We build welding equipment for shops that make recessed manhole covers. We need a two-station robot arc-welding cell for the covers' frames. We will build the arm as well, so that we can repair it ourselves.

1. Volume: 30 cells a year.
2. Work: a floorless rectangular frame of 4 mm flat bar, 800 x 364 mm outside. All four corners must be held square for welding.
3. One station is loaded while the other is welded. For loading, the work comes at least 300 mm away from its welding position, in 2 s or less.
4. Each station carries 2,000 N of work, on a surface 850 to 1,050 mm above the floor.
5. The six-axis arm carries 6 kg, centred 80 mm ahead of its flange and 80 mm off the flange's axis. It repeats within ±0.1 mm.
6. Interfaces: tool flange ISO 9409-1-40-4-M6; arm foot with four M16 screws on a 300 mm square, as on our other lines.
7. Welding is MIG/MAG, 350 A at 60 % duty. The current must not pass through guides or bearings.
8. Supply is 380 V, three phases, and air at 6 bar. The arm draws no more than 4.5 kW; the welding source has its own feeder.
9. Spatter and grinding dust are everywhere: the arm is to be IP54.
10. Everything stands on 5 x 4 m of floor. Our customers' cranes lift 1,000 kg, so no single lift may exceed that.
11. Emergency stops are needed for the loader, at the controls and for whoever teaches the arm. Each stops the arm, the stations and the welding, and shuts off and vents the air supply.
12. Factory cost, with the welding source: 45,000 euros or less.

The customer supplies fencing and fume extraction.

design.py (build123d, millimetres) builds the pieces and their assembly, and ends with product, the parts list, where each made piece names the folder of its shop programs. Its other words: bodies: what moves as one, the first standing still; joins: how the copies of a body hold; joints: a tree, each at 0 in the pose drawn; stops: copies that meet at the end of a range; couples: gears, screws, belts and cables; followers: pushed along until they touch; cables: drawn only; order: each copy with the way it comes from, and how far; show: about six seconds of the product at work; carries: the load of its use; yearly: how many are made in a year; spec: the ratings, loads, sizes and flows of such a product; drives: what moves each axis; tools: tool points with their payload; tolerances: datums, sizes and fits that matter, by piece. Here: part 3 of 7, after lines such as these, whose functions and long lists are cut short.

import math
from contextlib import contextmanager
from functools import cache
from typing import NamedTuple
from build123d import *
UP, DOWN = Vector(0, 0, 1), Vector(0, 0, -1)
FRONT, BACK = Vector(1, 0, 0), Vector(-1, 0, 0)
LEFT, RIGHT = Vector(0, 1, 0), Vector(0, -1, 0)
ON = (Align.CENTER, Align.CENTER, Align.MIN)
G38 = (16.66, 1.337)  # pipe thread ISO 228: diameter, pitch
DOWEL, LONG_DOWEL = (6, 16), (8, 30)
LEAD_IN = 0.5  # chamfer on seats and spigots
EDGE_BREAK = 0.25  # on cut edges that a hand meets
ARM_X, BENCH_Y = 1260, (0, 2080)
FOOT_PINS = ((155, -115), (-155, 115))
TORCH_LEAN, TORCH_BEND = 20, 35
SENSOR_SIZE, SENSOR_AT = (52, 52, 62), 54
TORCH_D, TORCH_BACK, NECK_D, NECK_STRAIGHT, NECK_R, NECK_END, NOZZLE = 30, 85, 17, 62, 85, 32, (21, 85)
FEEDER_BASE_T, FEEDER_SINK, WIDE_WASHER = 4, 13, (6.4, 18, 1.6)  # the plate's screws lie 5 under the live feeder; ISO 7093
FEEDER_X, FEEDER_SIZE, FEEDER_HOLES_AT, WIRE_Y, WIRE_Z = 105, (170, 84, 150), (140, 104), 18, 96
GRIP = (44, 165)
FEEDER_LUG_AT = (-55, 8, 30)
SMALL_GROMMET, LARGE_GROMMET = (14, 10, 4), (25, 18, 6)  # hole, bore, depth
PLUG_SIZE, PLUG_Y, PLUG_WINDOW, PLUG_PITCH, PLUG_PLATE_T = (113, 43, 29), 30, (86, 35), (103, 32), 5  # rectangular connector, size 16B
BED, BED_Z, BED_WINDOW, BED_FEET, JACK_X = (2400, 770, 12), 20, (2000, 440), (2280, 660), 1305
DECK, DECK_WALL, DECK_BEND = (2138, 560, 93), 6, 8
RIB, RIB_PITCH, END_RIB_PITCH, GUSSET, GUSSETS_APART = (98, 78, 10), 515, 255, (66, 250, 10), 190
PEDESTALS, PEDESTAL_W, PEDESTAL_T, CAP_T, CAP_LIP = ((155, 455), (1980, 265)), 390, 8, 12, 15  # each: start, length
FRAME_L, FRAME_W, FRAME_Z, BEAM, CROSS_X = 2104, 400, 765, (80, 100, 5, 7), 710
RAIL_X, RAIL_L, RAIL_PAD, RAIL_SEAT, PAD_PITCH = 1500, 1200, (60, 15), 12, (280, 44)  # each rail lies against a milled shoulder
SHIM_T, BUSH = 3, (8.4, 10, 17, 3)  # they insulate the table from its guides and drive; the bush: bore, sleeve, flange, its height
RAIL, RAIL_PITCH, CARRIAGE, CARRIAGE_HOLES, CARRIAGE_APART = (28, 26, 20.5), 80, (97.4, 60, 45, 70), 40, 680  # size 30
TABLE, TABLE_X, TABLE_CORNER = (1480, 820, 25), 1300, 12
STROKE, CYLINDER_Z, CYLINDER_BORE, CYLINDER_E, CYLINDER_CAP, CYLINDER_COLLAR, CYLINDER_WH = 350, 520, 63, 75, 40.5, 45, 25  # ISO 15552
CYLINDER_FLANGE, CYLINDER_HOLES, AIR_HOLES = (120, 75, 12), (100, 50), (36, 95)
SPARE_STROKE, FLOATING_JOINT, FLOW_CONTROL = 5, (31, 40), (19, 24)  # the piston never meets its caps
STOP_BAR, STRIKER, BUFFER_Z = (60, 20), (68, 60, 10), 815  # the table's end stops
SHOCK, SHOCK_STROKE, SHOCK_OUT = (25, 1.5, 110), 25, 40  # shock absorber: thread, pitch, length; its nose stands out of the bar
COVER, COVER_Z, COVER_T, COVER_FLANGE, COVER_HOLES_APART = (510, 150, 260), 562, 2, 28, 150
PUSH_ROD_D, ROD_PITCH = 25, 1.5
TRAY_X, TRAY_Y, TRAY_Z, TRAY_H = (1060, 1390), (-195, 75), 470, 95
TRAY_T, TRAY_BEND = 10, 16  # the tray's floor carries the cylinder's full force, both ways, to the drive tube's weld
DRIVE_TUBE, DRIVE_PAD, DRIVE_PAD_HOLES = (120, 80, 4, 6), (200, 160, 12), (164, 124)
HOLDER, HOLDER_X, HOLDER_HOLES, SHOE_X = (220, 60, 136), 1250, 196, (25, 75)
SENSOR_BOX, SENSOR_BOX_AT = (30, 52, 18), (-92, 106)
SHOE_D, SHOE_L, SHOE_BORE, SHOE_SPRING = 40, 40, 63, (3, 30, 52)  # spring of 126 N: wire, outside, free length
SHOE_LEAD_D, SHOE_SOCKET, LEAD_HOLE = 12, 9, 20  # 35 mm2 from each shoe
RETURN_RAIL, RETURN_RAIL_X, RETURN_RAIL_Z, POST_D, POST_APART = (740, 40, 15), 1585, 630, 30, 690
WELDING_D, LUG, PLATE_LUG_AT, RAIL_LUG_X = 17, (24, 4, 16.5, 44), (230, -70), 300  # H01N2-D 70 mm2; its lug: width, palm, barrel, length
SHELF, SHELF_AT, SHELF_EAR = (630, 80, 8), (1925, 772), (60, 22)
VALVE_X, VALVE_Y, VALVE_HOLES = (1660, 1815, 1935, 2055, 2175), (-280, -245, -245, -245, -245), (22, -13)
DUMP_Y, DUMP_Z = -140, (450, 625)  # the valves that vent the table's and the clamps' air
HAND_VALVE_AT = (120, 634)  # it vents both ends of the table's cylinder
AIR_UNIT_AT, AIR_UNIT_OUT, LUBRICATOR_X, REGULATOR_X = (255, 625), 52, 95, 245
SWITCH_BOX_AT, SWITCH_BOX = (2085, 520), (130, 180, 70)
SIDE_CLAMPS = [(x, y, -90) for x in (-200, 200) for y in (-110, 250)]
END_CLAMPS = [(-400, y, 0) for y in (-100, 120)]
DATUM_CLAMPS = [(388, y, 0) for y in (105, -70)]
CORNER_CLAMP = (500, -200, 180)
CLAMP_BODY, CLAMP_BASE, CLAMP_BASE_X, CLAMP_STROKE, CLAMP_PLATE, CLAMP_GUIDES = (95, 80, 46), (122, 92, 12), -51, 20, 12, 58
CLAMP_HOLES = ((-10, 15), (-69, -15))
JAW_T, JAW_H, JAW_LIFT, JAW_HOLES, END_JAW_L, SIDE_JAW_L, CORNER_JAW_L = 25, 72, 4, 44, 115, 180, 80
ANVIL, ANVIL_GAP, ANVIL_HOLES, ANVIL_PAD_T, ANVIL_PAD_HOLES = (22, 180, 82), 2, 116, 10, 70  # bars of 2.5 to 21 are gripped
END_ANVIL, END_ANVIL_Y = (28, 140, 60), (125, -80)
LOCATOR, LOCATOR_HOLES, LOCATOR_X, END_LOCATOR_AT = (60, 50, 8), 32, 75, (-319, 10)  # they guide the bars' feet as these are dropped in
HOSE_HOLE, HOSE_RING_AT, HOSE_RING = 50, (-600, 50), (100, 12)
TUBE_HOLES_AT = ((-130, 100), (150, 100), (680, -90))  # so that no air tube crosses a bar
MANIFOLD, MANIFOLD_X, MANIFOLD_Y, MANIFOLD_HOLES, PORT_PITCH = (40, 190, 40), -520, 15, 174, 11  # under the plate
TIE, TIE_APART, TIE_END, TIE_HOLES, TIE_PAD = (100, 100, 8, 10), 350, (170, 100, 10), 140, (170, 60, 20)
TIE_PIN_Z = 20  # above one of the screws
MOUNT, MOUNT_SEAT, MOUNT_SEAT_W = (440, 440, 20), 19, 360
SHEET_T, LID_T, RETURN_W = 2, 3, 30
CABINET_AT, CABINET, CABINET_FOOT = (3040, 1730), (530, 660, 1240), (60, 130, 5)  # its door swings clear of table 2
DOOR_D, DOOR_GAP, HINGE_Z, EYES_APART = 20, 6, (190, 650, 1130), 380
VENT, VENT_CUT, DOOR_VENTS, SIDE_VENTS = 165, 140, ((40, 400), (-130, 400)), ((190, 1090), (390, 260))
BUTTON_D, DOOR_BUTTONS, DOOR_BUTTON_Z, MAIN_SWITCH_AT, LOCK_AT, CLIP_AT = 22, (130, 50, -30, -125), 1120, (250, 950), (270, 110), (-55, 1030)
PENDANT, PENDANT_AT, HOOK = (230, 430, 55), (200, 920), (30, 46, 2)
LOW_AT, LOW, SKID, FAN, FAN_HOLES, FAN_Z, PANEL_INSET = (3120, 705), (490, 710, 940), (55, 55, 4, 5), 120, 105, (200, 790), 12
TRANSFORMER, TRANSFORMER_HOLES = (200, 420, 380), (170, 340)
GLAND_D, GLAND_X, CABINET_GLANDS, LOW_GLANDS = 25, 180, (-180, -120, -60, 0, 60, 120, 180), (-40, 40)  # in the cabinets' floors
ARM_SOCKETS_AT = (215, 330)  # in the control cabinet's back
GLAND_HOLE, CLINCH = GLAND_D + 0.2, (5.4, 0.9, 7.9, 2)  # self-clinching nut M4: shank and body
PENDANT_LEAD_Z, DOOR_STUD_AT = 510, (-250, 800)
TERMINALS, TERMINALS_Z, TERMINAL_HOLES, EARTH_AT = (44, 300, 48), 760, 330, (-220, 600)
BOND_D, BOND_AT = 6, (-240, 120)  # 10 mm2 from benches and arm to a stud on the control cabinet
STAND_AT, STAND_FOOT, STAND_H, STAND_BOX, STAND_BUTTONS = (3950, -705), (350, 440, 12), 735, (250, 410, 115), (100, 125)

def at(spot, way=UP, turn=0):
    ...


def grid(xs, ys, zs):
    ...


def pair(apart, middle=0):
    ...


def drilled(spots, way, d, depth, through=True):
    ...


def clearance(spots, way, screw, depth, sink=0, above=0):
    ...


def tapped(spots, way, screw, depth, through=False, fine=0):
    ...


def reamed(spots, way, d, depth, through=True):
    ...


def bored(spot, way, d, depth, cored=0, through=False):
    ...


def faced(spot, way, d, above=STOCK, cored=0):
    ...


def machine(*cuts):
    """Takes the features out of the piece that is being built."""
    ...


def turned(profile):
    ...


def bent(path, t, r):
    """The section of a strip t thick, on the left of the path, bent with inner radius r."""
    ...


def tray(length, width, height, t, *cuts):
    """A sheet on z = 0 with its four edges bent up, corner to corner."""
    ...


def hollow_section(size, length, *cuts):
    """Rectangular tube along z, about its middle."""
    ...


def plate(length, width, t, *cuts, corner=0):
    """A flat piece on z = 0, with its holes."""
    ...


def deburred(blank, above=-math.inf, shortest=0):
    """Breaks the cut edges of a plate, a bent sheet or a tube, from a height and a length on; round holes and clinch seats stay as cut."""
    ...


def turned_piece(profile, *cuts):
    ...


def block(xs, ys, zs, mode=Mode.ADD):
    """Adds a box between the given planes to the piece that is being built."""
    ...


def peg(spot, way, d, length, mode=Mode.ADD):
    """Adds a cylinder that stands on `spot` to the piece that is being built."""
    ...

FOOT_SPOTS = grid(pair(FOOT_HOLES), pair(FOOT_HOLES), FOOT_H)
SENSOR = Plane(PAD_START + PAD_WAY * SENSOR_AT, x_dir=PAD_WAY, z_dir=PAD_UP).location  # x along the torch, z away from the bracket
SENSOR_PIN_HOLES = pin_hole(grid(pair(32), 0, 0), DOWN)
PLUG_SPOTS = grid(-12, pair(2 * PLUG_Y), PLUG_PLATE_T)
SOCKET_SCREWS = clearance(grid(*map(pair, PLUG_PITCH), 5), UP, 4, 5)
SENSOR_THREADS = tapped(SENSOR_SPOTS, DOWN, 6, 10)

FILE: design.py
SADDLE_THREADS = tapped(grid(pair(20), pair(42), SENSOR_SIZE[2] - 1), UP, 5, 12)
TORCH = SENSOR * Pos(0, 0, SENSOR_SIZE[2])


def make_collision_sensor():
    with BuildPart() as sensor:
        add(plate(*SENSOR_SIZE[:2], SENSOR_SIZE[2] - 1, SENSOR_THREADS, SENSOR_PIN_HOLES, SADDLE_THREADS, corner=5))
        peg((-40, 0, SENSOR_SIZE[2]), FRONT, TORCH_D, 80, Mode.SUBTRACT)
        with BuildSketch(Plane.XY.offset(30)):
            Rectangle(70, 70)
            RectangleRounded(SENSOR_SIZE[0] - 4, SENSOR_SIZE[1] - 4, 4, mode=Mode.SUBTRACT)
        extrude(amount=4, mode=Mode.SUBTRACT)
    return sensor.part


SADDLE_SCREWS = clearance(grid(pair(20), pair(42), 11), UP, 5, 11)


def make_torch_saddle():
    with BuildPart() as saddle:
        block(pair(36), pair(SENSOR_SIZE[1]), (1, 11))
        peg((-18, 0, 0), FRONT, TORCH_D + 10, 36)
        block(pair(40), pair(60), (-25, 1), Mode.SUBTRACT)
        peg((-18, 0, 0), FRONT, TORCH_D, 36, Mode.SUBTRACT)
        machine(SADDLE_SCREWS._replace(head=9, above=12))
    return saddle.part


def make_torch_body():
    with BuildPart() as body:
        with Locations(at((0, 0, 0), FRONT)):
            add(turned([(0, -TORCH_BACK), (26, -TORCH_BACK), (36, 12 - TORCH_BACK), (36, -30), (TORCH_D, -28), (TORCH_D, 28), (0, 28)]))
    return body.part


NECK_TIP = Pos(NECK_STRAIGHT, 0, -NECK_R) * Rot(0, TORCH_BEND, 0) * Pos(NECK_END, 0, NECK_R)


def make_torch_neck():
    with BuildPart() as neck:
        peg((42, 0, 0), FRONT, NECK_D, NECK_STRAIGHT - 42)
        with BuildSketch(Plane.YZ.offset(NECK_STRAIGHT)):
            Circle(NECK_D / 2)
        revolve(axis=Axis((NECK_STRAIGHT, 0, -NECK_R), LEFT), revolution_arc=TORCH_BEND)
        with Locations(NECK_TIP):
            peg((0, 0, 0), BACK, NECK_D, NECK_END)
    return neck.part


def make_torch_nut():
    return turned([(0, 0), (26, 0, 1), (26, 14, 1), (0, 14)])


def make_torch_nozzle():
    d, length = NOZZLE
    return turned([(0, 14), (d, 14), (d, length - 22), (d - 5, length), (d - 8, length), (d - 8, length - 12), (5, length - 12), (5, length - 2), (1.2, length - 2), (1.2, length + 12), (0, length + 12)])


FEEDER_SCREWS = clearance(grid(pair(FEEDER_HOLES_AT[0]), pair(FEEDER_HOLES_AT[1]), FEEDER_BASE_T), UP, 6, FEEDER_BASE_T)
FEEDER_OUTLET = tapped([(FEEDER_SIZE[0] / 2 + 14, 0, WIRE_Z)], FRONT, 20, 14, through=True)
FEEDER_LUG_THREAD = tapped([FEEDER_LUG_AT], LEFT, 8, 14)
FEEDER_BUTTON = tapped([(FEEDER_SIZE[0] / 2, -30, 24)], FRONT, 16, 10, fine=1)


def make_feeder():
    """A four-roll wire drive; the wire runs along x."""
    length, width, height = FEEDER_SIZE
    with BuildPart() as feeder:
        add(plate(length, FEEDER_HOLES_AT[1] + 18, FEEDER_BASE_T, FEEDER_SCREWS, corner=5))
        block(pair(length), (-width / 2, 8), (FEEDER_BASE_T, WIRE_Z + 30))
        peg((-10, -width / 2, 70), RIGHT, 78, 46)  # feed motor
        peg((-10, -width / 2, 70), RIGHT, 26, 60)
        for x in pair(60):
            for z in pair(42, WIRE_Z):
                peg((x, 8, z), LEFT, 38, 20)  # rolls
                peg((x, 8, z), LEFT, 14, 28)
            peg((x * 2.2, -10, WIRE_Z + 30), UP, 14, height - WIRE_Z - 30)  # pressure knobs
            peg((x * 2.2, -10, height), UP, 26, 22)
        peg((-length / 2, 0, WIRE_Z), BACK, 16, 30)
        peg((length / 2, 0, WIRE_Z), FRONT, 30, 14)
        machine(FEEDER_OUTLET, FEEDER_LUG_THREAD, FEEDER_BUTTON)
    return feeder.part


def make_feeder_button():
    """It inches the wire."""
    return turned([(0, -8), (FEEDER_BUTTON.d, -8, 0.5), (FEEDER_BUTTON.d, 0), (20, 0), (20, 22, 1.5), (0, 22)])


def make_small_knob(d, height):
    return turned([(0, 0), (d, 0), (d, height, 1.5), (0, height)])


COUPLING, COUPLING_AT = (34, 150), (1750, 1140)  # in the welding lead, on the floor behind the arm


def make_welding_plug():
    d, length = COUPLING
    return turned([(0, 0), (d - 12, 0), (d, 30), (d, length - 30), (d - 12, length), (0, length)])


def make_torch_plug():
    d, length = GRIP
    return turned([(0, -12), (20, -12, 1), (20, 0), (d - 8, 0), (d, 14), (d, length * 0.6), (d - 14, length), (0, length)])


# ================================================================ a bench's weldment, and the ties between the benches
MIDDLE = BED[0] / 2
BED_TOP = BED_Z + BED[2]
DECK_TOP = BED_TOP + DECK[2]
WALL_H = FRAME_Z - CAP_T - DECK_TOP
WALL_Z = DECK_TOP + WALL_H / 2
WALL_W = PEDESTAL_W - 2 * PEDESTAL_T
BEAM_Y, BEAM_Z = (FRAME_W - BEAM[0]) / 2, FRAME_Z + BEAM[1] / 2
RAIL_Z = FRAME_Z + BEAM[1] + RAIL_SEAT
TABLE_Z = RAIL_Z + CARRIAGE[2] + SHIM_T
TABLE_TOP = TABLE_Z + TABLE[2]
(NEAR_X, NEAR_L), (FAR_X, FAR_L) = PEDESTALS

FOOT_THREADS = tapped(grid(pair(BED_FEET[0]), pair(BED_FEET[1]), BED[2]), UP, 20, BED[2], through=True)
JACK_THREADS = tapped(grid(JACK_X - MIDDLE, pair(BED_FEET[1]), BED[2]), UP, 20, BED[2], through=True)


def bed_blank():
    with BuildPart() as bed:
        add(plate(*BED, FOOT_THREADS, JACK_THREADS))
        with BuildSketch():
            RectangleRounded(*BED_WINDOW, 40)
        extrude(amount=BED[2], mode=Mode.SUBTRACT)
    return bed.part


def make_bed():
    return deburred(bed_blank())


def make_deck():
    length, width, height = DECK
    with BuildPart() as deck:
        extrude(Plane.YZ * bent([(width / 2, 0), (width / 2, height), (-width / 2, height), (-width / 2, 0)], DECK_WALL, DECK_BEND), amount=length / 2, both=True)
    return deck.part


def deck_end_blank():
    with BuildPart() as end:
        with BuildSketch() as outline:
            Rectangle(*DECK[1:], align=ON[::2])
            fillet(outline.vertices().group_by(Axis.Y)[-1], DECK_BEND + DECK_WALL)
        extrude(amount=DECK_WALL)
    return end.part


def make_deck_end():
    return deburred(deck_end_blank())


def gusset(size):
    """Its inner corner is cut away for the seam that it crosses."""
    out, high, t = size
    with BuildPart() as body:
        with BuildSketch(Plane.XZ):
            Polygon((8, 0), (out, 0), (out, 6), (10, high), (0, high), (0, 8), align=None)
        extrude(amount=t / 2, both=True)
    return body.part


def make_bed_rib():
    return gusset(RIB)


def make_pedestal_gusset():
    return gusset(GUSSET)


# The pedestals' sides are drawn with y upward, their walls with x upward
AIR_UNIT_FEET = grid((0, REGULATOR_X), 45, 0)
AIR_UNIT_THREADS = tapped([s + (AIR_UNIT_AT[0] - NEAR_X - NEAR_L / 2 + dx, AIR_UNIT_AT[1] - WALL_Z, PEDESTAL_T) for s in AIR_UNIT_FEET for dx in pair(76)], UP, 6, PEDESTAL_T, through=True)
SWITCH_BOX_FEET = grid(0, pair(SWITCH_BOX[1] + 16), 3)
SWITCH_BOX_THREADS = tapped([(SWITCH_BOX_AT[0] - FAR_X - FAR_L / 2, SWITCH_BOX_AT[1] - WALL_Z + s.Y, PEDESTAL_T) for s in SWITCH_BOX_FEET], UP, 6, PEDESTAL_T, through=True)


def side_blank(pedestal_l, *cuts):
    return plate(pedestal_l, WALL_H, PEDESTAL_T, *cuts)


def make_long_side():
    return deburred(side_blank(NEAR_L, AIR_UNIT_THREADS))


def make_short_side():
    return deburred(side_blank(FAR_L, SWITCH_BOX_THREADS))


ROD_AT = Vector(CYLINDER_Z - WALL_Z, 0, PEDESTAL_T)
AIR_WAYS = drilled([ROD_AT + (AIR_HOLES[1], y, 0) for y in pair(AIR_HOLES[0])], UP, 12, PEDESTAL_T)
CYLINDER_THREADS = tapped([ROD_AT + s for s in grid(*map(pair, CYLINDER_HOLES), 0)], UP, 8, PEDESTAL_T, through=True)
COVER_THREADS = tapped(grid(pair(COVER_HOLES_APART, COVER_Z - WALL_Z), pair(COVER[1] + COVER_FLANGE + 4), PEDESTAL_T), UP, 6, PEDESTAL_T, through=True)


def make_cylinder_wall():
    return plate(WALL_H, WALL_W, PEDESTAL_T, drilled([ROD_AT], UP, CYLINDER_COLLAR + 0.5, PEDESTAL_T), AIR_WAYS, CYLINDER_THREADS, COVER_THREADS)


DUMP_THREADS = tapped([(z - WALL_Z + dz, DUMP_Y + VALVE_HOLES[1], PEDESTAL_T) for z in DUMP_Z for dz in pair(VALVE_HOLES[0])], UP, 4, PEDESTAL_T, through=True)


HAND_VALVE_THREADS = tapped([(HAND_VALVE_AT[1] - WALL_Z + dz, HAND_VALVE_AT[0] + VALVE_HOLES[1], PEDESTAL_T) for dz in pair(VALVE_HOLES[0])], UP, 4, PEDESTAL_T, through=True)


def make_rod_wall():
    return plate(WALL_H, WALL_W, PEDESTAL_T, drilled([ROD_AT], UP, PUSH_ROD_D + 10, PEDESTAL_T), AIR_WAYS, DUMP_THREADS, HAND_VALVE_THREADS)


def make_plain_wall():
    return plate(WALL_H, WALL_W, PEDESTAL_T)


def cap_blank(pedestal_l):
    return plate(pedestal_l + 2 * CAP_LIP, PEDESTAL_W + 2 * CAP_LIP, CAP_T)


def make_long_cap():
    return deburred(cap_blank(NEAR_L))


def make_short_cap():
    return deburred(cap_blank(FAR_L))


def mitred_beam(length, *cuts):
    """It lies along z, its long side toward +x and its top toward +y."""
    with BuildPart() as beam:
        add(hollow_section(BEAM, length, *cuts))
        for s in (-1, 1):
            split(bisect_by=Plane((BEAM[0] / 2, 0, s * length / 2), z_dir=(-1, 0, s)), keep=Keep.BOTTOM)
    return beam.part


BEAM_VENT = drilled([(-BEAM[0] / 2, 0, 0)], BACK, 6, BEAM[2])
CROSS_VENT = drilled([(0, -BEAM[1] / 2, 0)], RIGHT, 6, BEAM[2])
CROSS_L = FRAME_W - 2 * BEAM[0]
PAD_SCREWS = clearance(grid([k * PAD_PITCH[0] for k in range(-2, 3)], pair(PAD_PITCH[1]), RAIL_PAD[1]), UP, 6, RAIL_PAD[1], sink=9.5)
LONG_BEAM_THREADS, REAR_BEAM_THREADS = (tapped([(s.Y, BEAM[1] / 2, side * (s.X + RAIL_X - MIDDLE)) for s in PAD_SCREWS.spots], LEFT, 6, BEAM[2], through=True) for side in (-1, 1))


def make_long_beam():
    return mitred_beam(FRAME_L, LONG_BEAM_THREADS)


def make_rear_beam():
    return mitred_beam(FRAME_L, REAR_BEAM_THREADS)


def make_end_beam():
    return mitred_beam(FRAME_W, BEAM_VENT)


def make_cross_beam():
    return hollow_section(BEAM, CROSS_L, CROSS_VENT)


RAIL_SPOTS = grid([k * RAIL_PITCH for k in range(-7, 8)], 0, 0)
RAIL_THREADS = tapped([s + UP * RAIL_SEAT for s in RAIL_SPOTS], UP, 8, RAIL_SEAT, through=True)

def make_rail_pad():
    """It is screwed to the welded bench on shims, level with its mate within 0.1; the second is set parallel by a dial gauge on the first one's carriage."""
    with BuildPart() as pad:
        add(plate(RAIL_L, *RAIL_PAD, PAD_SCREWS, RAIL_THREADS))
        block(pair(RAIL_L), (-RAIL_PAD[0] / 2, RAIL[0] / 2), (RAIL_SEAT, RAIL_PAD[1]), Mode.SUBTRACT)
    return pad.part


SHOCK_THREAD = tapped([(0, 0, STOP_BAR[1])], UP, SHOCK[0], STOP_BAR[1], through=True, fine=SHOCK[1])


def make_stop_bar():
    return plate(CROSS_L, *STOP_BAR, SHOCK_THREAD)


SHELF_Y = -(FRAME_W + SHELF[1]) / 2
VALVE_SCREWS = clearance(grid(pair(VALVE_HOLES[0]), VALVE_HOLES[1], 22), UP, 4, 22)
VALVES = [Pos(x - SHELF_AT[0], y - SHELF_Y, SHELF[2]) * Rot(0, 0, -90) for x, y in zip(VALVE_X, VALVE_Y)]
VALVE_THREADS = tapped([(valve * Pos(s.X, s.Y)).position for valve in VALVES for s in VALVE_SCREWS.spots], UP, 4, SHELF[2], through=True)


def shelf_blank():
    with BuildPart() as shelf:
        add(plate(*SHELF))
        block(pair(SHELF_EAR[0], VALVE_X[0] - SHELF_AT[0]), (-SHELF[1] / 2 - SHELF_EAR[1], 0), (0, SHELF[2]))
        machine(VALVE_THREADS)
    return shelf.part


def make_valve_shelf():
    return deburred(shelf_blank())


TIE_L = BENCH_Y[1] - BENCH_Y[0] - DECK[1] - 2 * (TIE_PAD[2] + TIE_END[2])
TIE_THREADS = tapped(grid(pair(TIE_HOLES), 0, TIE_PAD[2]), UP, 12, TIE_PAD[2], through=True)
TIE_SCREW_Z = 42
TIE_SCREWS = clearance(grid(pair(TIE_HOLES), TIE_SCREW_Z - TIE_END[1] / 2, TIE_END[2]), UP, 12, TIE_END[2])
TIE_PAD_PIN = reamed([(TIE_HOLES / 2, TIE_PIN_Z, TIE_PAD[2])], UP, LONG_DOWEL[0], TIE_PAD[2])
TIE_END_PIN = reamed([TIE_SCREWS.spots[1] + LEFT * TIE_PIN_Z], UP, LONG_DOWEL[0], TIE_END[2])
MOUNT_FACE = faced((0, 0, MOUNT_SEAT), UP, (MOUNT[0] + 30, MOUNT_SEAT_W), above=MOUNT[2] - MOUNT_SEAT)
MOUNT_THREADS = tapped([(s.X, s.Y, MOUNT_SEAT) for s in FOOT_SPOTS], UP, 16, MOUNT_SEAT, through=True)
MOUNT_PINS = reamed([(*s, MOUNT_SEAT) for s in FOOT_PINS], UP, LONG_DOWEL[0], MOUNT_SEAT)
MOUNT_EARTH = tapped([(50, 200, MOUNT[2])], UP, 6, 12)
MOUNT_HOLDING = drilled(grid(pair(200), pair(400), MOUNT[2]), UP, 8.5, MOUNT[2])  # by these it is screwed to the mill's table


def make_tie_pad():
    return plate(*TIE_PAD, TIE_THREADS, TIE_PAD_PIN)


def make_floor_tie():
    return hollow_section(TIE, TIE_L)


def make_tie_end():
    return plate(*TIE_END, TIE_SCREWS, TIE_END_PIN, drilled([(0, 0, TIE_END[2])], UP, 10, TIE_END[2]))


def mount_blank():
    return plate(*MOUNT, drilled([(0, 0, MOUNT[2])], UP, HOSE_HOLE, MOUNT[2]))


def make_mount_plate():
    with BuildPart() as mount:
        add(deburred(mount_blank()))
        machine(MOUNT_FACE, MOUNT_THREADS, MOUNT_PINS, MOUNT_EARTH, MOUNT_HOLDING)
        chamfer(mount.edges().filter_by(Axis.Y).filter_by_position(Axis.Z, MOUNT_SEAT - 0.1, MOUNT_SEAT + 0.1), EDGE_BREAK)
    return mount.part


# ================================================================ the table, its drive and its clamps
COVER_SCREWS = clearance(grid(-COVER_T, -(COVER[1] + COVER_FLANGE + 4) / 2, pair(COVER_HOLES_APART)), BACK, 6, COVER_T)


def cover_half_blank():
    """One side and the top; the other half is the same, turned over. The pedestal's wall lies at x = 0."""
    (length, width, height), t = COVER, COVER_T
    with BuildPart() as half:
        extrude(Plane.YZ.offset(-2 * t - 1) * bent([(width / 2, height / 2), (-width / 2, height / 2), (-width / 2, t - height / 2)], t, t), amount=length - 3 * t - 1, dir=BACK)
        extrude(bent([(0, -width / 2 - COVER_FLANGE), (0, t - width / 2), (-20, t - width / 2)], t, t), amount=height / 2 - 8, both=True)
        block((-20, 0), (2 * t - width / 2, width / 2), (height / 2 - t, height / 2))
        machine(COVER_SCREWS)
    return half.part


def make_cover_half():
    return deburred(cover_half_blank(), shortest=COVER_FLANGE / 2)


def make_cover_end():
    return plate(COVER[2], COVER[1], COVER_T, corner=2)


ROD_START = NEAR_X + CYLINDER_WH + SPARE_STROKE
PUSH_ROD_L = TRAY_X[0] - FLOATING_JOINT[1] - ROD_START
PUSH_ROD_THREADS = tapped([(0, 0, 0)], DOWN, 16, 36, fine=ROD_PITCH), tapped([(0, 0, PUSH_ROD_L)], UP, 12, 22)


def make_push_rod():
    return turned_piece([(0, 0), (PUSH_ROD_D, 0), (PUSH_ROD_D, PUSH_ROD_L), (0, PUSH_ROD_L)], *PUSH_ROD_THREADS)


TRAY_FLOOR = TRAY_Z + TRAY_T
PUSH_ROD_SCREW = clearance([(TRAY_X[0] + TRAY_T, 0, CYLINDER_Z)], FRONT, 12, TRAY_T)
HOLDER_SCREWS = clearance(grid(pair(HOLDER_HOLES, HOLDER_X), -BEAM_Y, TRAY_Z), DOWN, 8, TRAY_T)
TRAY_LEAD_HOLES = drilled([(HOLDER_X + x, -BEAM_Y, TRAY_Z) for x in SHOE_X], DOWN, LARGE_GROMMET[0], TRAY_T)


def drive_tray_blank():
    """Drawn where it stands on the bench."""
    (x0, x1), top = TRAY_X, TRAY_Z + TRAY_H
    with BuildPart() as body:
        extrude(Plane.XZ.offset(-TRAY_Y[0]) * bent([(x0, top), (x0, TRAY_Z), (x1, TRAY_Z), (x1, top)], TRAY_T, TRAY_BEND), amount=TRAY_Y[1] - TRAY_Y[0], dir=LEFT)
        machine(PUSH_ROD_SCREW, HOLDER_SCREWS, TRAY_LEAD_HOLES, drilled([(TABLE_X, 0, TRAY_Z)], DOWN, 10, TRAY_T))
    return body.part


def make_drive_tray():
    return deburred(drive_tray_blank())


DRIVE_TUBE_L = TABLE_Z - SHIM_T - DRIVE_PAD[2] - TRAY_FLOOR
DRIVE_PAD_THREADS = tapped(grid(*map(pair, DRIVE_PAD_HOLES), DRIVE_PAD[2]), UP, 8, DRIVE_PAD[2], through=True)


def make_drive_tube():
    return hollow_section(DRIVE_TUBE, DRIVE_TUBE_L)


def make_drive_pad():
    return plate(*DRIVE_PAD, DRIVE_PAD_THREADS)


def make_striker():
    return plate(*STRIKER)


CARRIAGE_SHIM, DRIVE_SHIM, SHIM_CORNER = (CARRIAGE[3] + 6, CARRIAGE[1] + 6, SHIM_T), (DRIVE_PAD[0] + 6, DRIVE_PAD[1] + 6, SHIM_T), 3
CARRIAGE_SHIM_HOLES = clearance(grid(pair(CARRIAGE_HOLES), pair(CARRIAGE_HOLES), SHIM_T), UP, 8, SHIM_T)
DRIVE_SHIM_HOLES = clearance(grid(*map(pair, DRIVE_PAD_HOLES), SHIM_T), UP, 8, SHIM_T)


def make_carriage_shim():
    return plate(*CARRIAGE_SHIM, CARRIAGE_SHIM_HOLES, corner=SHIM_CORNER)


def make_drive_shim():
    return plate(*DRIVE_SHIM, DRIVE_SHIM_HOLES, corner=SHIM_CORNER)


HOLDER_THREADS = tapped(grid(pair(HOLDER_HOLES), 0, 0), DOWN, 8, 22)
SHOE_SEATS = [bored((x, 0, HOLDER[2]), UP, SHOE_D + 0.1, SHOE_BORE) for x in SHOE_X]
LEAD_WAY = drilled(grid(SHOE_X, 0, 0), DOWN, LEAD_HOLE, HOLDER[2] - SHOE_BORE)
SENSOR_BOX_SCREWS = clearance(grid(0, pair(SENSOR_BOX[1] - 16), SENSOR_BOX[2]), UP, 4, SENSOR_BOX[2])
SENSOR_BOX_THREADS = tapped([(SENSOR_BOX_AT[0], -HOLDER[1] / 2, SENSOR_BOX_AT[1] + s.Y) for s in SENSOR_BOX_SCREWS.spots], RIGHT, 4, 14)
SHOE_Z = RETURN_RAIL_Z - SHOE_L
SPRING_Z = TRAY_FLOOR + HOLDER[2] - SHOE_BORE


def make_shoe_holder():
    return plate(*HOLDER, HOLDER_THREADS, *SHOE_SEATS, LEAD_WAY, SENSOR_BOX_THREADS)


SHOE = [(0, 20), (SHOE_SOCKET, 20), (SHOE_SOCKET, 0), (SHOE_D, 0, LEAD_IN), (SHOE_D, SHOE_L, 2), (0, SHOE_L)]  # the lead is soldered into its socket


def make_return_shoe():
    return turned(SHOE)


def make_shoe_spring():
    wire, outside, _ = SHOE_SPRING
    return turned([(outside - 2 * wire, 0), (outside, 0), (outside, SHOE_Z - SPRING_Z), (outside - 2 * wire, SHOE_Z - SPRING_Z)])


RETURN_RAIL_SCREWS = clearance(grid(pair(POST_APART), 0, 0), DOWN, 8, RETURN_RAIL[2])
RAIL_LUG_THREAD = tapped([(RAIL_LUG_X, 0, 0)], DOWN, 8, RETURN_RAIL[2], through=True)


def make_return_rail():
    return plate(*RETURN_RAIL, RETURN_RAIL_SCREWS, RAIL_LUG_THREAD)


CLAMPS = [Pos(x, y, TABLE[2]) * Rot(0, 0, turn) for x, y, turn in (*SIDE_CLAMPS, *END_CLAMPS, *DATUM_CLAMPS, CORNER_CLAMP)]
JAWS = ["Side jaw"] * len(SIDE_CLAMPS) + ["End jaw"] * len(END_CLAMPS + DATUM_CLAMPS) + ["Corner jaw"]
JAW_X = CLAMP_STROKE + CLAMP_PLATE
ANVIL_X = JAW_X + SHIM_T + JAW_T + ANVIL_GAP
ANVILS = [clamp * Pos(ANVIL_X + ANVIL_PAD_T + ANVIL[0] / 2, 0) for clamp in CLAMPS[:len(SIDE_CLAMPS)]]
END_ANVILS = [Pos(DATUM_CLAMPS[0][0] + ANVIL_X + END_ANVIL[0] / 2, y, TABLE[2]) for y in END_ANVIL_Y]
LOCATORS = [*(Pos(math.copysign(LOCATOR_X, x), y - ANVIL_X - LOCATOR[1] / 2 - 0.5, TABLE[2]) for x, y, _ in SIDE_CLAMPS), Pos(*END_LOCATOR_AT, TABLE[2]) * Rot(0, 0, 90)]
CARRIAGES = grid(pair(CARRIAGE_APART), pair(2 * BEAM_Y), 0)
CARRIAGE_THREADS = tapped(grid(pair(CARRIAGE_HOLES), pair(CARRIAGE_HOLES), CARRIAGE[2]), UP, 8, 10)
TABLE_SCREWS = clearance([(s.X, s.Y, TABLE[2]) for s in (*(c + hole for c in CARRIAGES for hole in CARRIAGE_THREADS.spots), *DRIVE_PAD_THREADS.spots)], UP, 8, TABLE[2], sink=12)
BUSH_SEATS = TABLE_SCREWS._replace(d=BUSH[1] + 0.5, head=BUSH[2] + 1, sink=TABLE_SCREWS.sink + BUSH[3])
CLAMP_THREADS = tapped([(clamp * Pos(*s)).position for clamp in CLAMPS for s in CLAMP_HOLES], UP, 6, 16)
ANVIL_THREADS = tapped(grid(0, pair(ANVIL_HOLES), 0), DOWN, 8, 18)
ANVIL_SCREWS = clearance([(anvil * Pos(s)).position - UP * TABLE[2] for anvil in ANVILS + END_ANVILS for s in ANVIL_THREADS.spots], DOWN, 8, TABLE[2])
LOCATOR_SCREWS = clearance(grid(pair(LOCATOR_HOLES), 0, LOCATOR[2]), UP, 6, LOCATOR[2])
LOCATOR_THREADS = tapped([(locator * Pos(s.X, s.Y)).position for locator in LOCATORS for s in LOCATOR_SCREWS.spots], UP, 6, 16)
HOSE_SEAT = bored((*HOSE_RING_AT, TABLE[2]), UP, HOSE_HOLE, TABLE[2], through=True)
TUBE_SEATS = [bored((*s, TABLE[2]), UP, LARGE_GROMMET[0], TABLE[2], through=True) for s in TUBE_HOLES_AT]
MANIFOLD_THREADS = tapped(grid(MANIFOLD_X, pair(MANIFOLD_HOLES, MANIFOLD_Y), 0), DOWN, 5, 12)
PLATE_LUG_THREAD = tapped([(*PLATE_LUG_AT, 0)], DOWN, 8, 14)


def make_fixture_plate():
    """It is left bare: the welding current passes from the work into it."""
    mouths = [bored(spot, UP, BUSH_SEATS.head, BUSH_SEATS.sink) for spot in BUSH_SEATS.spots]
    return deburred(plate(*TABLE, BUSH_SEATS, *mouths, CLAMP_THREADS, ANVIL_SCREWS, LOCATOR_THREADS, HOSE_SEAT, *TUBE_SEATS, MANIFOLD_THREADS, PLATE_LUG_THREAD, corner=TABLE_CORNER))


def make_locator():
    return plate(*LOCATOR, LOCATOR_SCREWS, corner=4)


CLAMP_BASE_HOLES = clearance([(x - CLAMP_BASE_X, y, CLAMP_BASE[2]) for x, y in CLAMP_HOLES], UP, 6, CLAMP_BASE[2])


def make_clamp_base():
    return plate(*CLAMP_BASE, CLAMP_BASE_HOLES, corner=4)


CLAMP_Z = CLAMP_BASE[2] + CLAMP_BODY[2] / 2
JAW_SCREWS = clearance(grid(pair(JAW_HOLES), CLAMP_Z - JAW_LIFT - JAW_H / 2, JAW_T), UP, 8, JAW_T, sink=12)
JAW_SEATS = JAW_SCREWS._replace(d=BUSH_SEATS.d, head=BUSH_SEATS.head, sink=BUSH_SEATS.sink)
JAW_SHIM = (CLAMP_BODY[1] + 4, CLAMP_BODY[2] + 2, SHIM_T)
JAW_SHIM_HOLES = clearance(grid(pair(JAW_HOLES), 0, SHIM_T), UP, 8, SHIM_T)
BLOCK_CORNER = 5


def make_side_jaw():
    """The jaws lie on their backs, y upward."""
    return plate(SIDE_JAW_L, JAW_H, JAW_T, JAW_SEATS, corner=BLOCK_CORNER)


def make_end_jaw():
    return plate(END_JAW_L, JAW_H, JAW_T, JAW_SEATS, corner=BLOCK_CORNER)


def make_corner_jaw():
    return plate(CORNER_JAW_L, JAW_H, JAW_T, JAW_SEATS, corner=BLOCK_CORNER)


def make_jaw_shim():
    """It keeps the welding current out of the clamp's guide rods."""
    return plate(*JAW_SHIM, JAW_SHIM_HOLES, corner=SHIM_CORNER)


ANVIL_PAD_SCREWS = clearance(grid(ANVIL[0] / 2, pair(ANVIL_PAD_HOLES), ANVIL[2] / 2), FRONT, 8, ANVIL[0])
ANVIL_PAD_THREADS = tapped(grid(pair(ANVIL_PAD_HOLES), 0, ANVIL_PAD_T), UP, 8, ANVIL_PAD_T, through=True)


def anvil_block(size, *cuts):
    with BuildPart() as anvil:
        with BuildSketch(Plane.YZ):
            RectangleRounded(*size[1:], BLOCK_CORNER, align=ON[::2])
        extrude(amount=size[0] / 2, both=True)
        machine(ANVIL_THREADS, *cuts)
    return anvil.part


def make_anvil():
    return anvil_block(ANVIL, ANVIL_PAD_SCREWS)


def make_end_anvil():
    return anvil_block(END_ANVIL)


def make_anvil_pad():
    """Flat from the plate up, so that a low bar is gripped too, and stands upright."""
    return plate(*ANVIL[1:], ANVIL_PAD_T, ANVIL_PAD_THREADS, corner=BLOCK_CORNER)


# ================================================================ bought for the benches
def rail_bar(length, play=0):
    w, n, h = RAIL[0] / 2 + play, RAIL[2] / 2 + play, RAIL[1]
    side = [(w, -play), (w, h * 0.45), (n, h * 0.58), (n, h * 0.68), (w, h * 0.8), (w, h * 0.95 + play), (w - h * 0.05, h + play)]
    with BuildPart() as bar:
        with BuildSketch(Plane.YZ):
            Polygon(*side, *[(-y, z) for y, z in side[::-1]], align=None)
        extrude(amount=length / 2, both=True)
    return bar.part


RAIL_SCREWS = clearance([s + UP * RAIL[1] for s in RAIL_SPOTS], UP, 8, RAIL[1], sink=12)._replace(head=14)


def make_rail():
    with BuildPart() as rail:
        add(rail_bar(RAIL_L))
        machine(RAIL_SCREWS)
    return rail.part


def make_carriage():
    length, width, height, steel = CARRIAGE
    with BuildPart() as carriage:
        block(pair(steel), pair(width), (6, height))
        block(pair(length), pair(width - 2), (6, height - 2))
        add(rail_bar(length, 0.1), mode=Mode.SUBTRACT)
        machine(CARRIAGE_THREADS._replace(through=True))
    return carriage.part


# The air cylinder's flange lies on z = 0, its rod points to +z and its ports to +x
CYLINDER_BACK = -CYLINDER_FLANGE[2] - 121 - STROKE - 2 * SPARE_STROKE
PISTON_Z = CYLINDER_BACK + CYLINDER_CAP
CYLINDER_SCREWS = clearance(grid(*map(pair, CYLINDER_HOLES), -CYLINDER_FLANGE[2]), DOWN, 8, CYLINDER_FLANGE[2])
CYLINDER_PORTS = tapped(grid(CYLINDER_E / 2, 0, (CYLINDER_BACK + CYLINDER_CAP / 2, -CYLINDER_FLANGE[2] - CYLINDER_CAP / 2)), FRONT, G38[0], 10, fine=G38[1])


def make_air_cylinder():
    front = -CYLINDER_FLANGE[2]
    with BuildPart() as body:
        for z, side, length in ((CYLINDER_BACK, CYLINDER_E, CYLINDER_CAP), (CYLINDER_BACK, CYLINDER_E - 3, front - CYLINDER_BACK), (front - CYLINDER_CAP, CYLINDER_E, CYLINDER_CAP)):
            with Locations((0, 0, z)):
                add(plate(side, side, length, corner=8))
        block(pair(CYLINDER_FLANGE[0]), pair(CYLINDER_FLANGE[1]), (front, 0))
        peg((0, 0, 0), UP, CYLINDER_COLLAR, 15)
        peg((0, 0, PISTON_Z), UP, CYLINDER_BORE, front - CYLINDER_CAP - PISTON_Z, Mode.SUBTRACT)
        peg((0, 0, 15), DOWN, 20.1, 100, Mode.SUBTRACT)
        machine(CYLINDER_SCREWS, CYLINDER_PORTS)
    return body.part


def make_piston_rod():
    top = PISTON_Z + 40
    return turned([(0, PISTON_Z), (CYLINDER_BORE - 0.1, PISTON_Z), (CYLINDER_BORE - 0.1, top), (20, top), (20, CYLINDER_WH), (16, CYLINDER_WH), (16, CYLINDER_WH + 32, 1), (0, CYLINDER_WH + 32)])


def make_flow_control():
    """It throttles the air that leaves the cylinder, and is set to 300 mm/s."""
    d, height = FLOW_CONTROL
    with BuildPart() as valve:
        add(turned([(0, -9), (G38[0], -9, 0.7), (G38[0], 0), (d, 0), (d, height, 2), (0, height)]))
        peg((0, 0, height / 2), RIGHT, 10, 24)  # needle screw
    return valve.part


FLOATING_THREAD = tapped([(0, 0, FLOATING_JOINT[1])], UP, 12, 22)


def make_floating_joint():
    d, length = FLOATING_JOINT
    return turned_piece([(0, -20), (12, -20, 1), (12, 0), (d, 0, 2), (d, length, 1), (0, length)], FLOATING_THREAD)


# The shock absorber's nose, which is the table's fixed stop, lies on z = 0; its plunger is drawn pushed in
def make_shock_absorber():
    d, _, length = SHOCK
    return turned([(0, -length), (d, -length, 1), (d, 0, 1), (8.1, 0), (8.1, -20), (16.1, -20), (16.1, -30 - SHOCK_STROKE), (0, -30 - SHOCK_STROKE)])


def make_shock_plunger():
    return turned([(0, -30 - SHOCK_STROKE), (16, -30 - SHOCK_STROKE), (16, -20 - SHOCK_STROKE), (8, -20 - SHOCK_STROKE), (8, 0, LEAD_IN), (0, 0)])


def make_shock_nut():
    with BuildPart() as nut:
        add(hexagon(32, 8))
        Hole(SHOCK[0] / 2)
    return nut.part


CLAMP_TOP = CLAMP_BASE[2] + CLAMP_BODY[2]
CLAMP_SCREWS = clearance([(x, y, CLAMP_TOP) for x, y in CLAMP_HOLES], UP, 6, CLAMP_BODY[2], sink=6.5)
CLAMP_PORTS = grid(-CLAMP_BODY[0] - 14, pair(24), CLAMP_Z)
SLIDE_THREADS = tapped(grid(JAW_X, pair(JAW_HOLES), CLAMP_Z), FRONT, 8, 11, through=True)


def make_clamp_cylinder():
    """A compact cylinder with two guide rods."""
    length, width, height = CLAMP_BODY
    with BuildPart() as body:
        with BuildSketch(Plane.YZ):
            with Locations((0, CLAMP_Z)):
                RectangleRounded(width, height, 3)
                with GridLocations(width * 0.7, height, 2, 2):
                    Rectangle(5, 8, mode=Mode.SUBTRACT)  # for the reed switches
                with GridLocations(CLAMP_GUIDES, 1, 2, 1):
                    Circle(6.05, mode=Mode.SUBTRACT)
        extrude(amount=-length)
        for port in CLAMP_PORTS:
            peg(port, FRONT, 12, 14)
        peg((0, 0, CLAMP_Z), BACK, 12.1, 20, Mode.SUBTRACT)
        peg((-20, 0, CLAMP_Z), BACK, 32, 15 + CLAMP_STROKE, Mode.SUBTRACT)
        machine(CLAMP_SCREWS)
    return body.part


def make_clamp_slide():
    with BuildPart() as slide:
        block((CLAMP_STROKE, JAW_X), pair(CLAMP_BODY[1] - 2), pair(CLAMP_BODY[2] - 4, CLAMP_Z))
        for y in pair(CLAMP_GUIDES):
            peg((CLAMP_STROKE, y, CLAMP_Z), BACK, 12, CLAMP_BODY[0] - 4)
        peg((CLAMP_STROKE, 0, CLAMP_Z), BACK, 12, CLAMP_STROKE + 20)
        peg((-20, 0, CLAMP_Z), BACK, 31.9, 15)
        machine(SLIDE_THREADS)
    return slide.part


def make_hose_ring():
    d, h = HOSE_RING
    return turned([(HOSE_HOLE - 10, -TABLE[2]), (HOSE_HOLE + 0.4, -TABLE[2], 2), (HOSE_HOLE + 0.4, 0), (d, 0), (d, h, 5), (HOSE_HOLE - 10, h, 5)])


# The manifold and the lugs hang on z = 0
MANIFOLD_SCREWS = clearance(grid(0, pair(MANIFOLD_HOLES), -MANIFOLD[2]), DOWN, 5, MANIFOLD[2])
MANIFOLD_BACK, MANIFOLD_FRONT = (grid(side * (MANIFOLD[0] / 2 + 4), [20 + k * PORT_PITCH for k in range(pairs)], pair(14, -MANIFOLD[2] * 0.6)) for side, pairs in ((-1, 4), (1, 5)))
MANIFOLD_INLETS = grid(MANIFOLD[0] / 2 + 12, pair(30, -50), -MANIFOLD[2] / 2)
LUG_SCREW = clearance([(0, 0, -LUG[1])], DOWN, 8, LUG[1])


def make_manifold():
    with BuildPart() as manifold:
        block(*map(pair, MANIFOLD[:2]), (-MANIFOLD[2], 0))
        for port in MANIFOLD_BACK + MANIFOLD_FRONT:
            peg(port, BACK * port.X, PORT_PITCH - 1, 4)
        for port in MANIFOLD_INLETS:
            peg(port, BACK, 24, 12)
        machine(MANIFOLD_SCREWS)
    return manifold.part


def make_cable_lug():
    width, palm, barrel, length = LUG
    with BuildPart() as lug:
        block((-width / 2, 16), pair(width), (-palm, 0))
        peg((14, 0, -barrel / 2 - 0.5), FRONT, barrel, length - 14)
        peg((length, 0, -barrel / 2 - 0.5), BACK, 12, 25, Mode.SUBTRACT)
        machine(LUG_SCREW)
    return lug.part


def make_insulating_bush():
    bore, sleeve, flange, height = BUSH
    length = TABLE[2] - BUSH_SEATS.sink - 0.5
    return turned([(bore, -length), (sleeve, -length), (sleeve, 0), (flange, 0), (flange, height), (bore, height)])


def make_hose_tie():
    with BuildPart() as tie:
        with BuildSketch():
            SlotOverall(26.4, 14.4, rotation=90)
            SlotOverall(24, 12, rotation=90, mode=Mode.SUBTRACT)
        extrude(amount=3.8, both=True)
        block(pair(8), (-18, -12.5), pair(10))
    return tie.part


POST_L = FRAME_Z - RETURN_RAIL_Z - RETURN_RAIL[2]
POST_THREADS = tapped([(0, 0, 0)], DOWN, 8, 16), tapped([(0, 0, POST_L)], UP, 8, 18)


def make_insulator():
    return turned_piece([(0, 0), (POST_D, 0, 1), (POST_D, POST_L, 1), (9.5, POST_L), (9.5, POST_L - 1.5), (0, POST_L - 1.5)], *POST_THREADS)


def make_weld_stud():
    return turned([(0, 0), (9, 0), (9, 1), (8, 1), (8, 16, 0.6), (0, 16)])


def make_levelling_foot():
    return turned([(0, 0), (60, 0, 1), (60, 12, 4), (20, 12), (20, BED_TOP + 20, 1.5), (0, BED_TOP + 20)])


def make_valve(outlets=pair(22.5), two_coils=False):
    with BuildPart() as valve:
        block((-38.5, 47.5), pair(35), (0, 22))
        for end, out in ((47.5, 1), (-38.5, -1))[:1 + two_coils]:
            block((end, end + 29 * out), pair(29), (0, 22))
            peg((end + 29 * out, 0, 11), FRONT * out, 14, 8)
        peg((0, -17.5, 11), RIGHT, 15, 16)  # supply
        for x in outlets:
            peg((x, 17.5, 11), LEFT, 15, 16)
        machine(VALVE_SCREWS)
    return valve.part


def make_hand_valve():
    """The cylinder's ends lie on ports 3 and 4. At rest both are shut, as 5 is plugged; the lever opens them to 2 and 1, which have silencers."""
    with BuildPart() as valve:
        block((-38.5, 47.5), pair(35), (0, 22))
        for x, out, d, length in ((19, RIGHT, 15, 16), (-22.5, LEFT, 15, 16), (0, RIGHT, 13, 20), (22.5, LEFT, 13, 20), (-19, RIGHT, 13, 3)):
            peg((x, 17.5 * out.Y, 11), out, d, length)
        peg((47.5, 0, 11), FRONT, 12, 14)
        block((53, 59), pair(10), (11, 75))  # lever
        machine(VALVE_SCREWS)
    return valve.part


def make_silencer():
    return turned([(0, 0), (13, 0), (13, 5), (11, 5), (9, 20, 1), (0, 20)])


def make_sensor_box():
    return plate(*SENSOR_BOX, SENSOR_BOX_SCREWS, corner=4)


def make_valve_plug():
    with BuildPart() as plug:
        with Locations((64, 0, 22)):
            add(plate(34, 42, 36, corner=3))
    return plug.part


# The air service unit hangs on z = 0, y upward
AIR_UNIT_SCREWS = clearance([s + (dx, 0, 3) for s in AIR_UNIT_FEET for dx in pair(76)], UP, 6, 3)


def air_body(x, side):
    """Adds a body on its wall bracket to the piece that is being built."""
    with Locations(at((x, -30, AIR_UNIT_OUT), LEFT)):
        add(plate(side, side, 60, corner=8))
    block(pair(92, x), (30, 56), (0, 3))
    block(pair(56, x), (27, 30.5), (0, AIR_UNIT_OUT - side / 2 + 1))


def make_filter_body():
    with BuildPart() as body:
        air_body(0, 70)
        with Locations(at((LUBRICATOR_X, -30, AIR_UNIT_OUT), LEFT)):
            add(plate(70, 70, 52, corner=8))
        peg((LUBRICATOR_X, 22, AIR_UNIT_OUT), LEFT, 18, 30)  # sight dome
        block((30, LUBRICATOR_X - 30), pair(44), pair(52, AIR_UNIT_OUT))
        peg((-35, 0, AIR_UNIT_OUT), BACK, 24, 26)  # inlet, G1/4
        machine(AIR_UNIT_SCREWS)
    return body.part


def make_regulator_body():
    with BuildPart() as body:
        air_body(REGULATOR_X, 70)
        machine(AIR_UNIT_SCREWS)
    return body.part


def make_air_tee():
    with BuildPart() as tee:
        peg((LUBRICATOR_X + 35, 0, AIR_UNIT_OUT), FRONT, 20, REGULATOR_X - LUBRICATOR_X - 70)
        peg((LUBRICATOR_X + 60, 0, AIR_UNIT_OUT), RIGHT, 18, 38)
    return tee.part


def make_air_knob():
    with BuildPart() as knob:
        add(turned([(0, 0), (56, 0), (50, 30), (44, 32), (42, 78, 3), (0, 78)]))
        with BuildSketch(Plane.XY.offset(40)):
            with PolarLocations(22, 10):
                Circle(2.5)
        extrude(amount=40, mode=Mode.SUBTRACT)
    return knob.part


def make_air_bowl():
    return turned([(0, 0), (66, 0), (66, 22), (58, 26), (56, 125, 14), (16, 125), (16, 146, 2), (0, 146)])


def make_gauge():
    return turned([(0, 0), (16, 0), (16, 8), (54, 8, 2), (54, 32, 1), (46, 32), (46, 28), (0, 28)])


def make_gauge_dial():
    return turned([(0, 28), (46, 28), (46, 30), (0, 30)])


def make_gauge_needle():
    with BuildPart() as needle:
        with BuildSketch(Plane.XY.offset(30)):
            Circle(3)
            Polygon((-7, -4), (-4, -7), (14, 13), (13, 14), align=None)
        extrude(amount=1)
    return needle.part


SWITCH_BOX_SCREWS = clearance(SWITCH_BOX_FEET, UP, 6, 3)


def make_switch_box():
    with BuildPart() as box:
        add(plate(*SWITCH_BOX, corner=6))
        fillet(box.faces().sort_by(Axis.Z)[-1].edges(), 3)
        add(plate(30, SWITCH_BOX[1] + 32, 3, SWITCH_BOX_SCREWS, corner=4))
        peg((-35, -SWITCH_BOX[1] / 2, 35), RIGHT, 24, 18)  # gland
    return box.part


def make_switch_front():
    with BuildPart() as front:
        add(plate(SWITCH_BOX[0] - 40, SWITCH_BOX[1] - 70, 3, corner=4))
        for y in pair(46):
            block(pair(54), pair(32, y), (0, 9))
    return front.part


# ================================================================ cabinets and button stand; the cabinets' fronts lie on x = 0
def cabinet_shell(size, *cuts, windows=()):
    depth, width, height = size
    path = [(0, RETURN_W - width / 2), (0, -width / 2), (depth, -width / 2), (depth, width / 2), (0, width / 2), (0, width / 2 - RETURN_W)]
    with BuildPart() as shell:
        extrude(bent(path, SHEET_T, SHEET_T), amount=height, dir=UP)
        machine(*cuts)
        for x, z in windows:
            block(pair(VENT_CUT, x), pair(10, -width / 2), pair(VENT_CUT, z), Mode.SUBTRACT)
    return shell.part


def cabinet_lid(size, *cuts):
    return tray(size[0] - 2 * SHEET_T, size[1] - 2 * SHEET_T, RETURN_W, LID_T, *cuts)


def clinch_seats(spots, way):
    return drilled(spots, way, CLINCH[0], SHEET_T)


def panel_holes(spots, way=DOWN):
    return drilled(spots, way, BUTTON_D + 0.4, SHEET_T)


HINGE_SIDE, HINGE_FRONT, HINGE_T = 20, 26, 6  # its screws, from the cabinet's corner
SIDE_Y = -CABINET[1] / 2
HINGE_SCREW_Z = pair(26)
HINGE_ZS = [z + dz for z in HINGE_Z for dz in HINGE_SCREW_Z]
HINGE_SEATS = clinch_seats(grid(HINGE_SIDE, SIDE_Y, HINGE_ZS), RIGHT)
PENDANT_LEAD = drilled([(PENDANT_AT[0], SIDE_Y, PENDANT_LEAD_Z)], RIGHT, SMALL_GROMMET[0], SHEET_T)
TERMINAL_SCREWS = clearance(grid(CABINET[0], pair(TERMINAL_HOLES), TERMINALS_Z), FRONT, 4, SHEET_T)
BOND_SCREW = clearance([(CABINET[0] - SHEET_T, *BOND_AT)], BACK, 6, SHEET_T)
ARM_SOCKETS = [at((CABINET[0], ARM_SOCKETS_AT[0] + s.Y, ARM_SOCKETS_AT[1]), FRONT) for s in PLUG_SPOTS]
SOCKET_SEATS = clinch_seats([(socket * Pos(s.X, s.Y)).position for socket in ARM_SOCKETS for s in SOCKET_SCREWS.spots], FRONT)


def earth_stud(size):
    return clearance([(size[0], *EARTH_AT)], FRONT, 6, SHEET_T)


def gland_holes(ys):
    return drilled(grid(GLAND_X, ys, 0), DOWN, GLAND_HOLE, LID_T)


def cabinet_shell_blank():
    with BuildPart() as shell:
        add(cabinet_shell(CABINET, HINGE_SEATS, PENDANT_LEAD, TERMINAL_SCREWS, earth_stud(CABINET), BOND_SCREW, SOCKET_SEATS, windows=SIDE_VENTS))
        with BuildSketch(*ARM_SOCKETS):
            RectangleRounded(*PLUG_WINDOW, 3)
        extrude(amount=-SHEET_T, mode=Mode.SUBTRACT)
    return shell.part


def make_cabinet_shell():
    return deburred(cabinet_shell_blank())


EYE_HOLES = clearance(grid(0, pair(EYES_APART), 0), DOWN, 12, LID_T)


def make_cabinet_roof():
    return cabinet_lid(CABINET, EYE_HOLES)


def make_cabinet_floor():
    return cabinet_lid(CABINET, gland_holes(CABINET_GLANDS))


def cabinet_foot_blank():
    flange, height, t = CABINET_FOOT
    with BuildPart() as foot:
        extrude(Plane.YZ * bent([(flange, height), (0, height), (0, 0), (flange, 0)], t, 6), amount=CABINET[0] / 2 - 8, both=True)
    return foot.part


def make_cabinet_foot():
    return deburred(cabinet_foot_blank())


def make_pendant_hook():
    """On the cabinet's side, z = 0, with y upward."""
    width, reach, t = HOOK
    with BuildPart() as hook:
        extrude(Plane.YZ * bent([(14, reach), (0, reach), (0, t), (-36, t)], t, t), amount=width / 2, both=True)
    return hook.part


def on_door(y, z):
    """The door is drawn face down, x upward."""
    return Vector(z - CABINET[2] / 2, -y, 0)


DOOR_SPOTS = [on_door(y, DOOR_BUTTON_Z) for y in DOOR_BUTTONS]
DOOR_SEATS = clinch_seats([*(on_door(SIDE_Y + HINGE_FRONT, z) for z in HINGE_ZS), on_door(*CLIP_AT)], DOWN)
DOOR_STUD_SEAT = drilled([on_door(*DOOR_STUD_AT)], DOWN, 6, SHEET_T)


def cabinet_door_blank():
    with BuildPart() as door:
        add(tray(CABINET[2] - 2 * DOOR_GAP, CABINET[1] - 2 * DOOR_GAP, DOOR_D, SHEET_T, panel_holes([*DOOR_SPOTS, on_door(*MAIN_SWITCH_AT), on_door(*LOCK_AT)]), DOOR_SEATS, DOOR_STUD_SEAT))
        with Locations(*[on_door(*spot) for spot in DOOR_VENTS]):
            Box(VENT_CUT, VENT_CUT, 10, mode=Mode.SUBTRACT)
    return door.part


def make_cabinet_door():
    return deburred(cabinet_door_blank(), above=4 * SHEET_T)


FANS = grid(LOW[0] / 2, -LOW[1] / 2, FAN_Z)
FAN_CORNERS = grid(pair(FAN_HOLES), pair(FAN_HOLES), 0)
PANEL_SPOTS = grid(0, pair(LOW[1] - 2 * RETURN_W + 16), pair(LOW[2] - 100, LOW[2] / 2))
PANEL_SEATS = clinch_seats(PANEL_SPOTS, BACK)
PANEL_SCREWS = clearance([(s.Z - LOW[2] / 2, s.Y, SHEET_T) for s in PANEL_SPOTS], UP, 4, SHEET_T)
PANEL_STUD_SEAT = drilled([(EARTH_AT[1] - LOW[2] / 2, EARTH_AT[0], SHEET_T)], UP, 6, SHEET_T)
TRANSFORMER_SCREWS = clearance(grid(*map(pair, TRANSFORMER_HOLES), 0), DOWN, 8, LID_T)


def low_shell_blank():
    fan_screws = clearance([fan + (s.X, 0, s.Y) for fan in FANS for s in FAN_CORNERS], RIGHT, 4, SHEET_T)
    return cabinet_shell(LOW, drilled(FANS, RIGHT, FAN - 4, SHEET_T), fan_screws, PANEL_SEATS, earth_stud(LOW))


def make_low_shell():
    return deburred(low_shell_blank())


def make_low_roof():
    return cabinet_lid(LOW)


def make_low_floor():
    return cabinet_lid(LOW, TRANSFORMER_SCREWS, gland_holes(LOW_GLANDS))


def low_panel_blank():
    return plate(LOW[2] - 2 * PANEL_INSET, LOW[1] - 2 * PANEL_INSET, SHEET_T, PANEL_SCREWS, PANEL_STUD_SEAT, corner=3)


def make_low_panel():
    return deburred(low_panel_blank())


SKID_L = LOW[0] - 20
STAND_POST_L = STAND_H - STAND_FOOT[2]


def make_low_skid():
    return deburred(hollow_section(SKID, SKID_L))


def stand_foot_blank():
    return plate(*STAND_FOOT, drilled([(0, 0, 0)], DOWN, 40, STAND_FOOT[2]))


def make_stand_foot():
    return deburred(stand_foot_blank())


def make_stand_post():
    return hollow_section(SKID, STAND_POST_L)


STAND_SPOTS = grid(pair(STAND_BUTTONS[0]), (-STAND_BUTTONS[1], 0, STAND_BUTTONS[1]), 0)
BOX_SCREW_X, BOX_SCREW_Z = pair(STAND_BOX[0] - 70), 14
STAND_SCREWS = [clearance(grid(BOX_SCREW_X, s * STAND_BOX[1] / 2, STAND_BOX[2] - BOX_SCREW_Z), LEFT * s, 4, SHEET_T) for s in (-1, 1)]
STAND_SEATS = [clinch_seats(grid(BOX_SCREW_X, s * (STAND_BOX[1] / 2 - SHEET_T), BOX_SCREW_Z), LEFT * s) for s in (-1, 1)]


def stand_box_blank():
    """Drawn top down."""
    return tray(*STAND_BOX, SHEET_T, panel_holes(STAND_SPOTS), *STAND_SCREWS)


def make_stand_box():
    return deburred(stand_box_blank(), above=4 * SHEET_T)

def make_stand_floor():
    return tray(STAND_BOX[0] - 2 * SHEET_T - 1, STAND_BOX[1] - 2 * SHEET_T, 24, SHEET_T, drilled([(0, 0, 0)], DOWN, LARGE_GROMMET[0], SHEET_T), *STAND_SEATS)


# ================================================================ bought for them; each sits on its panel at z = 0
def make_button_body():
    return turned([(0, -45), (20, -45), (20, -14), (BUTTON_D, -14), (BUTTON_D, 0), (30, 0), (30, 11, 2), (23, 11), (23, 4), (0, 4)])


def make_button_cap():
    return turned([(0, 4), (22.9, 4), (22.9, 14, 1.5), (0, 14)])


def make_stop_head():
    with BuildPart() as head:
        add(turned([(0, 4), (22.9, 4), (22.9, 22), (42, 22), (42, 42), (0, 42)]))
        fillet(head.edges().sort_by(Axis.Z)[-1], 9)
    return head.part


def make_stop_disc():
    return turned([(30, 0), (66, 0), (66, 2), (30, 2)])


def make_panel_nut():
    with BuildPart() as nut:
        with BuildSketch(Plane.XY.offset(-SHEET_T)):
            RegularPolygon(13.5, 6, major_radius=False)
            Circle(BUTTON_D / 2, mode=Mode.SUBTRACT)
        extrude(amount=-5)
    return nut.part


def make_grommet(size):
    hole, bore, depth = size
    return turned([(bore, -depth), (hole + 0.4, -depth, 1), (hole + 0.4, 0), (hole + 5, 0), (hole + 5, 2, 0.8), (bore, 2, 0.8)])


def make_gland(size):
    thread, bore, flats, height = size
    with BuildPart() as gland:
        add(turned([(0, -9), (thread, -9, 0.7), (thread, 0), (flats - 1, 0), (flats - 1, height, flats / 6), (0, height)]))
        for z, high in ((0, 0.24 * height), (0.24 * height + 1, 0.36 * height)):
            with Locations((0, 0, z)):
                add(hexagon(flats, high))
        peg((0, 0, -9), UP, bore, height + 9, Mode.SUBTRACT)
    return gland.part
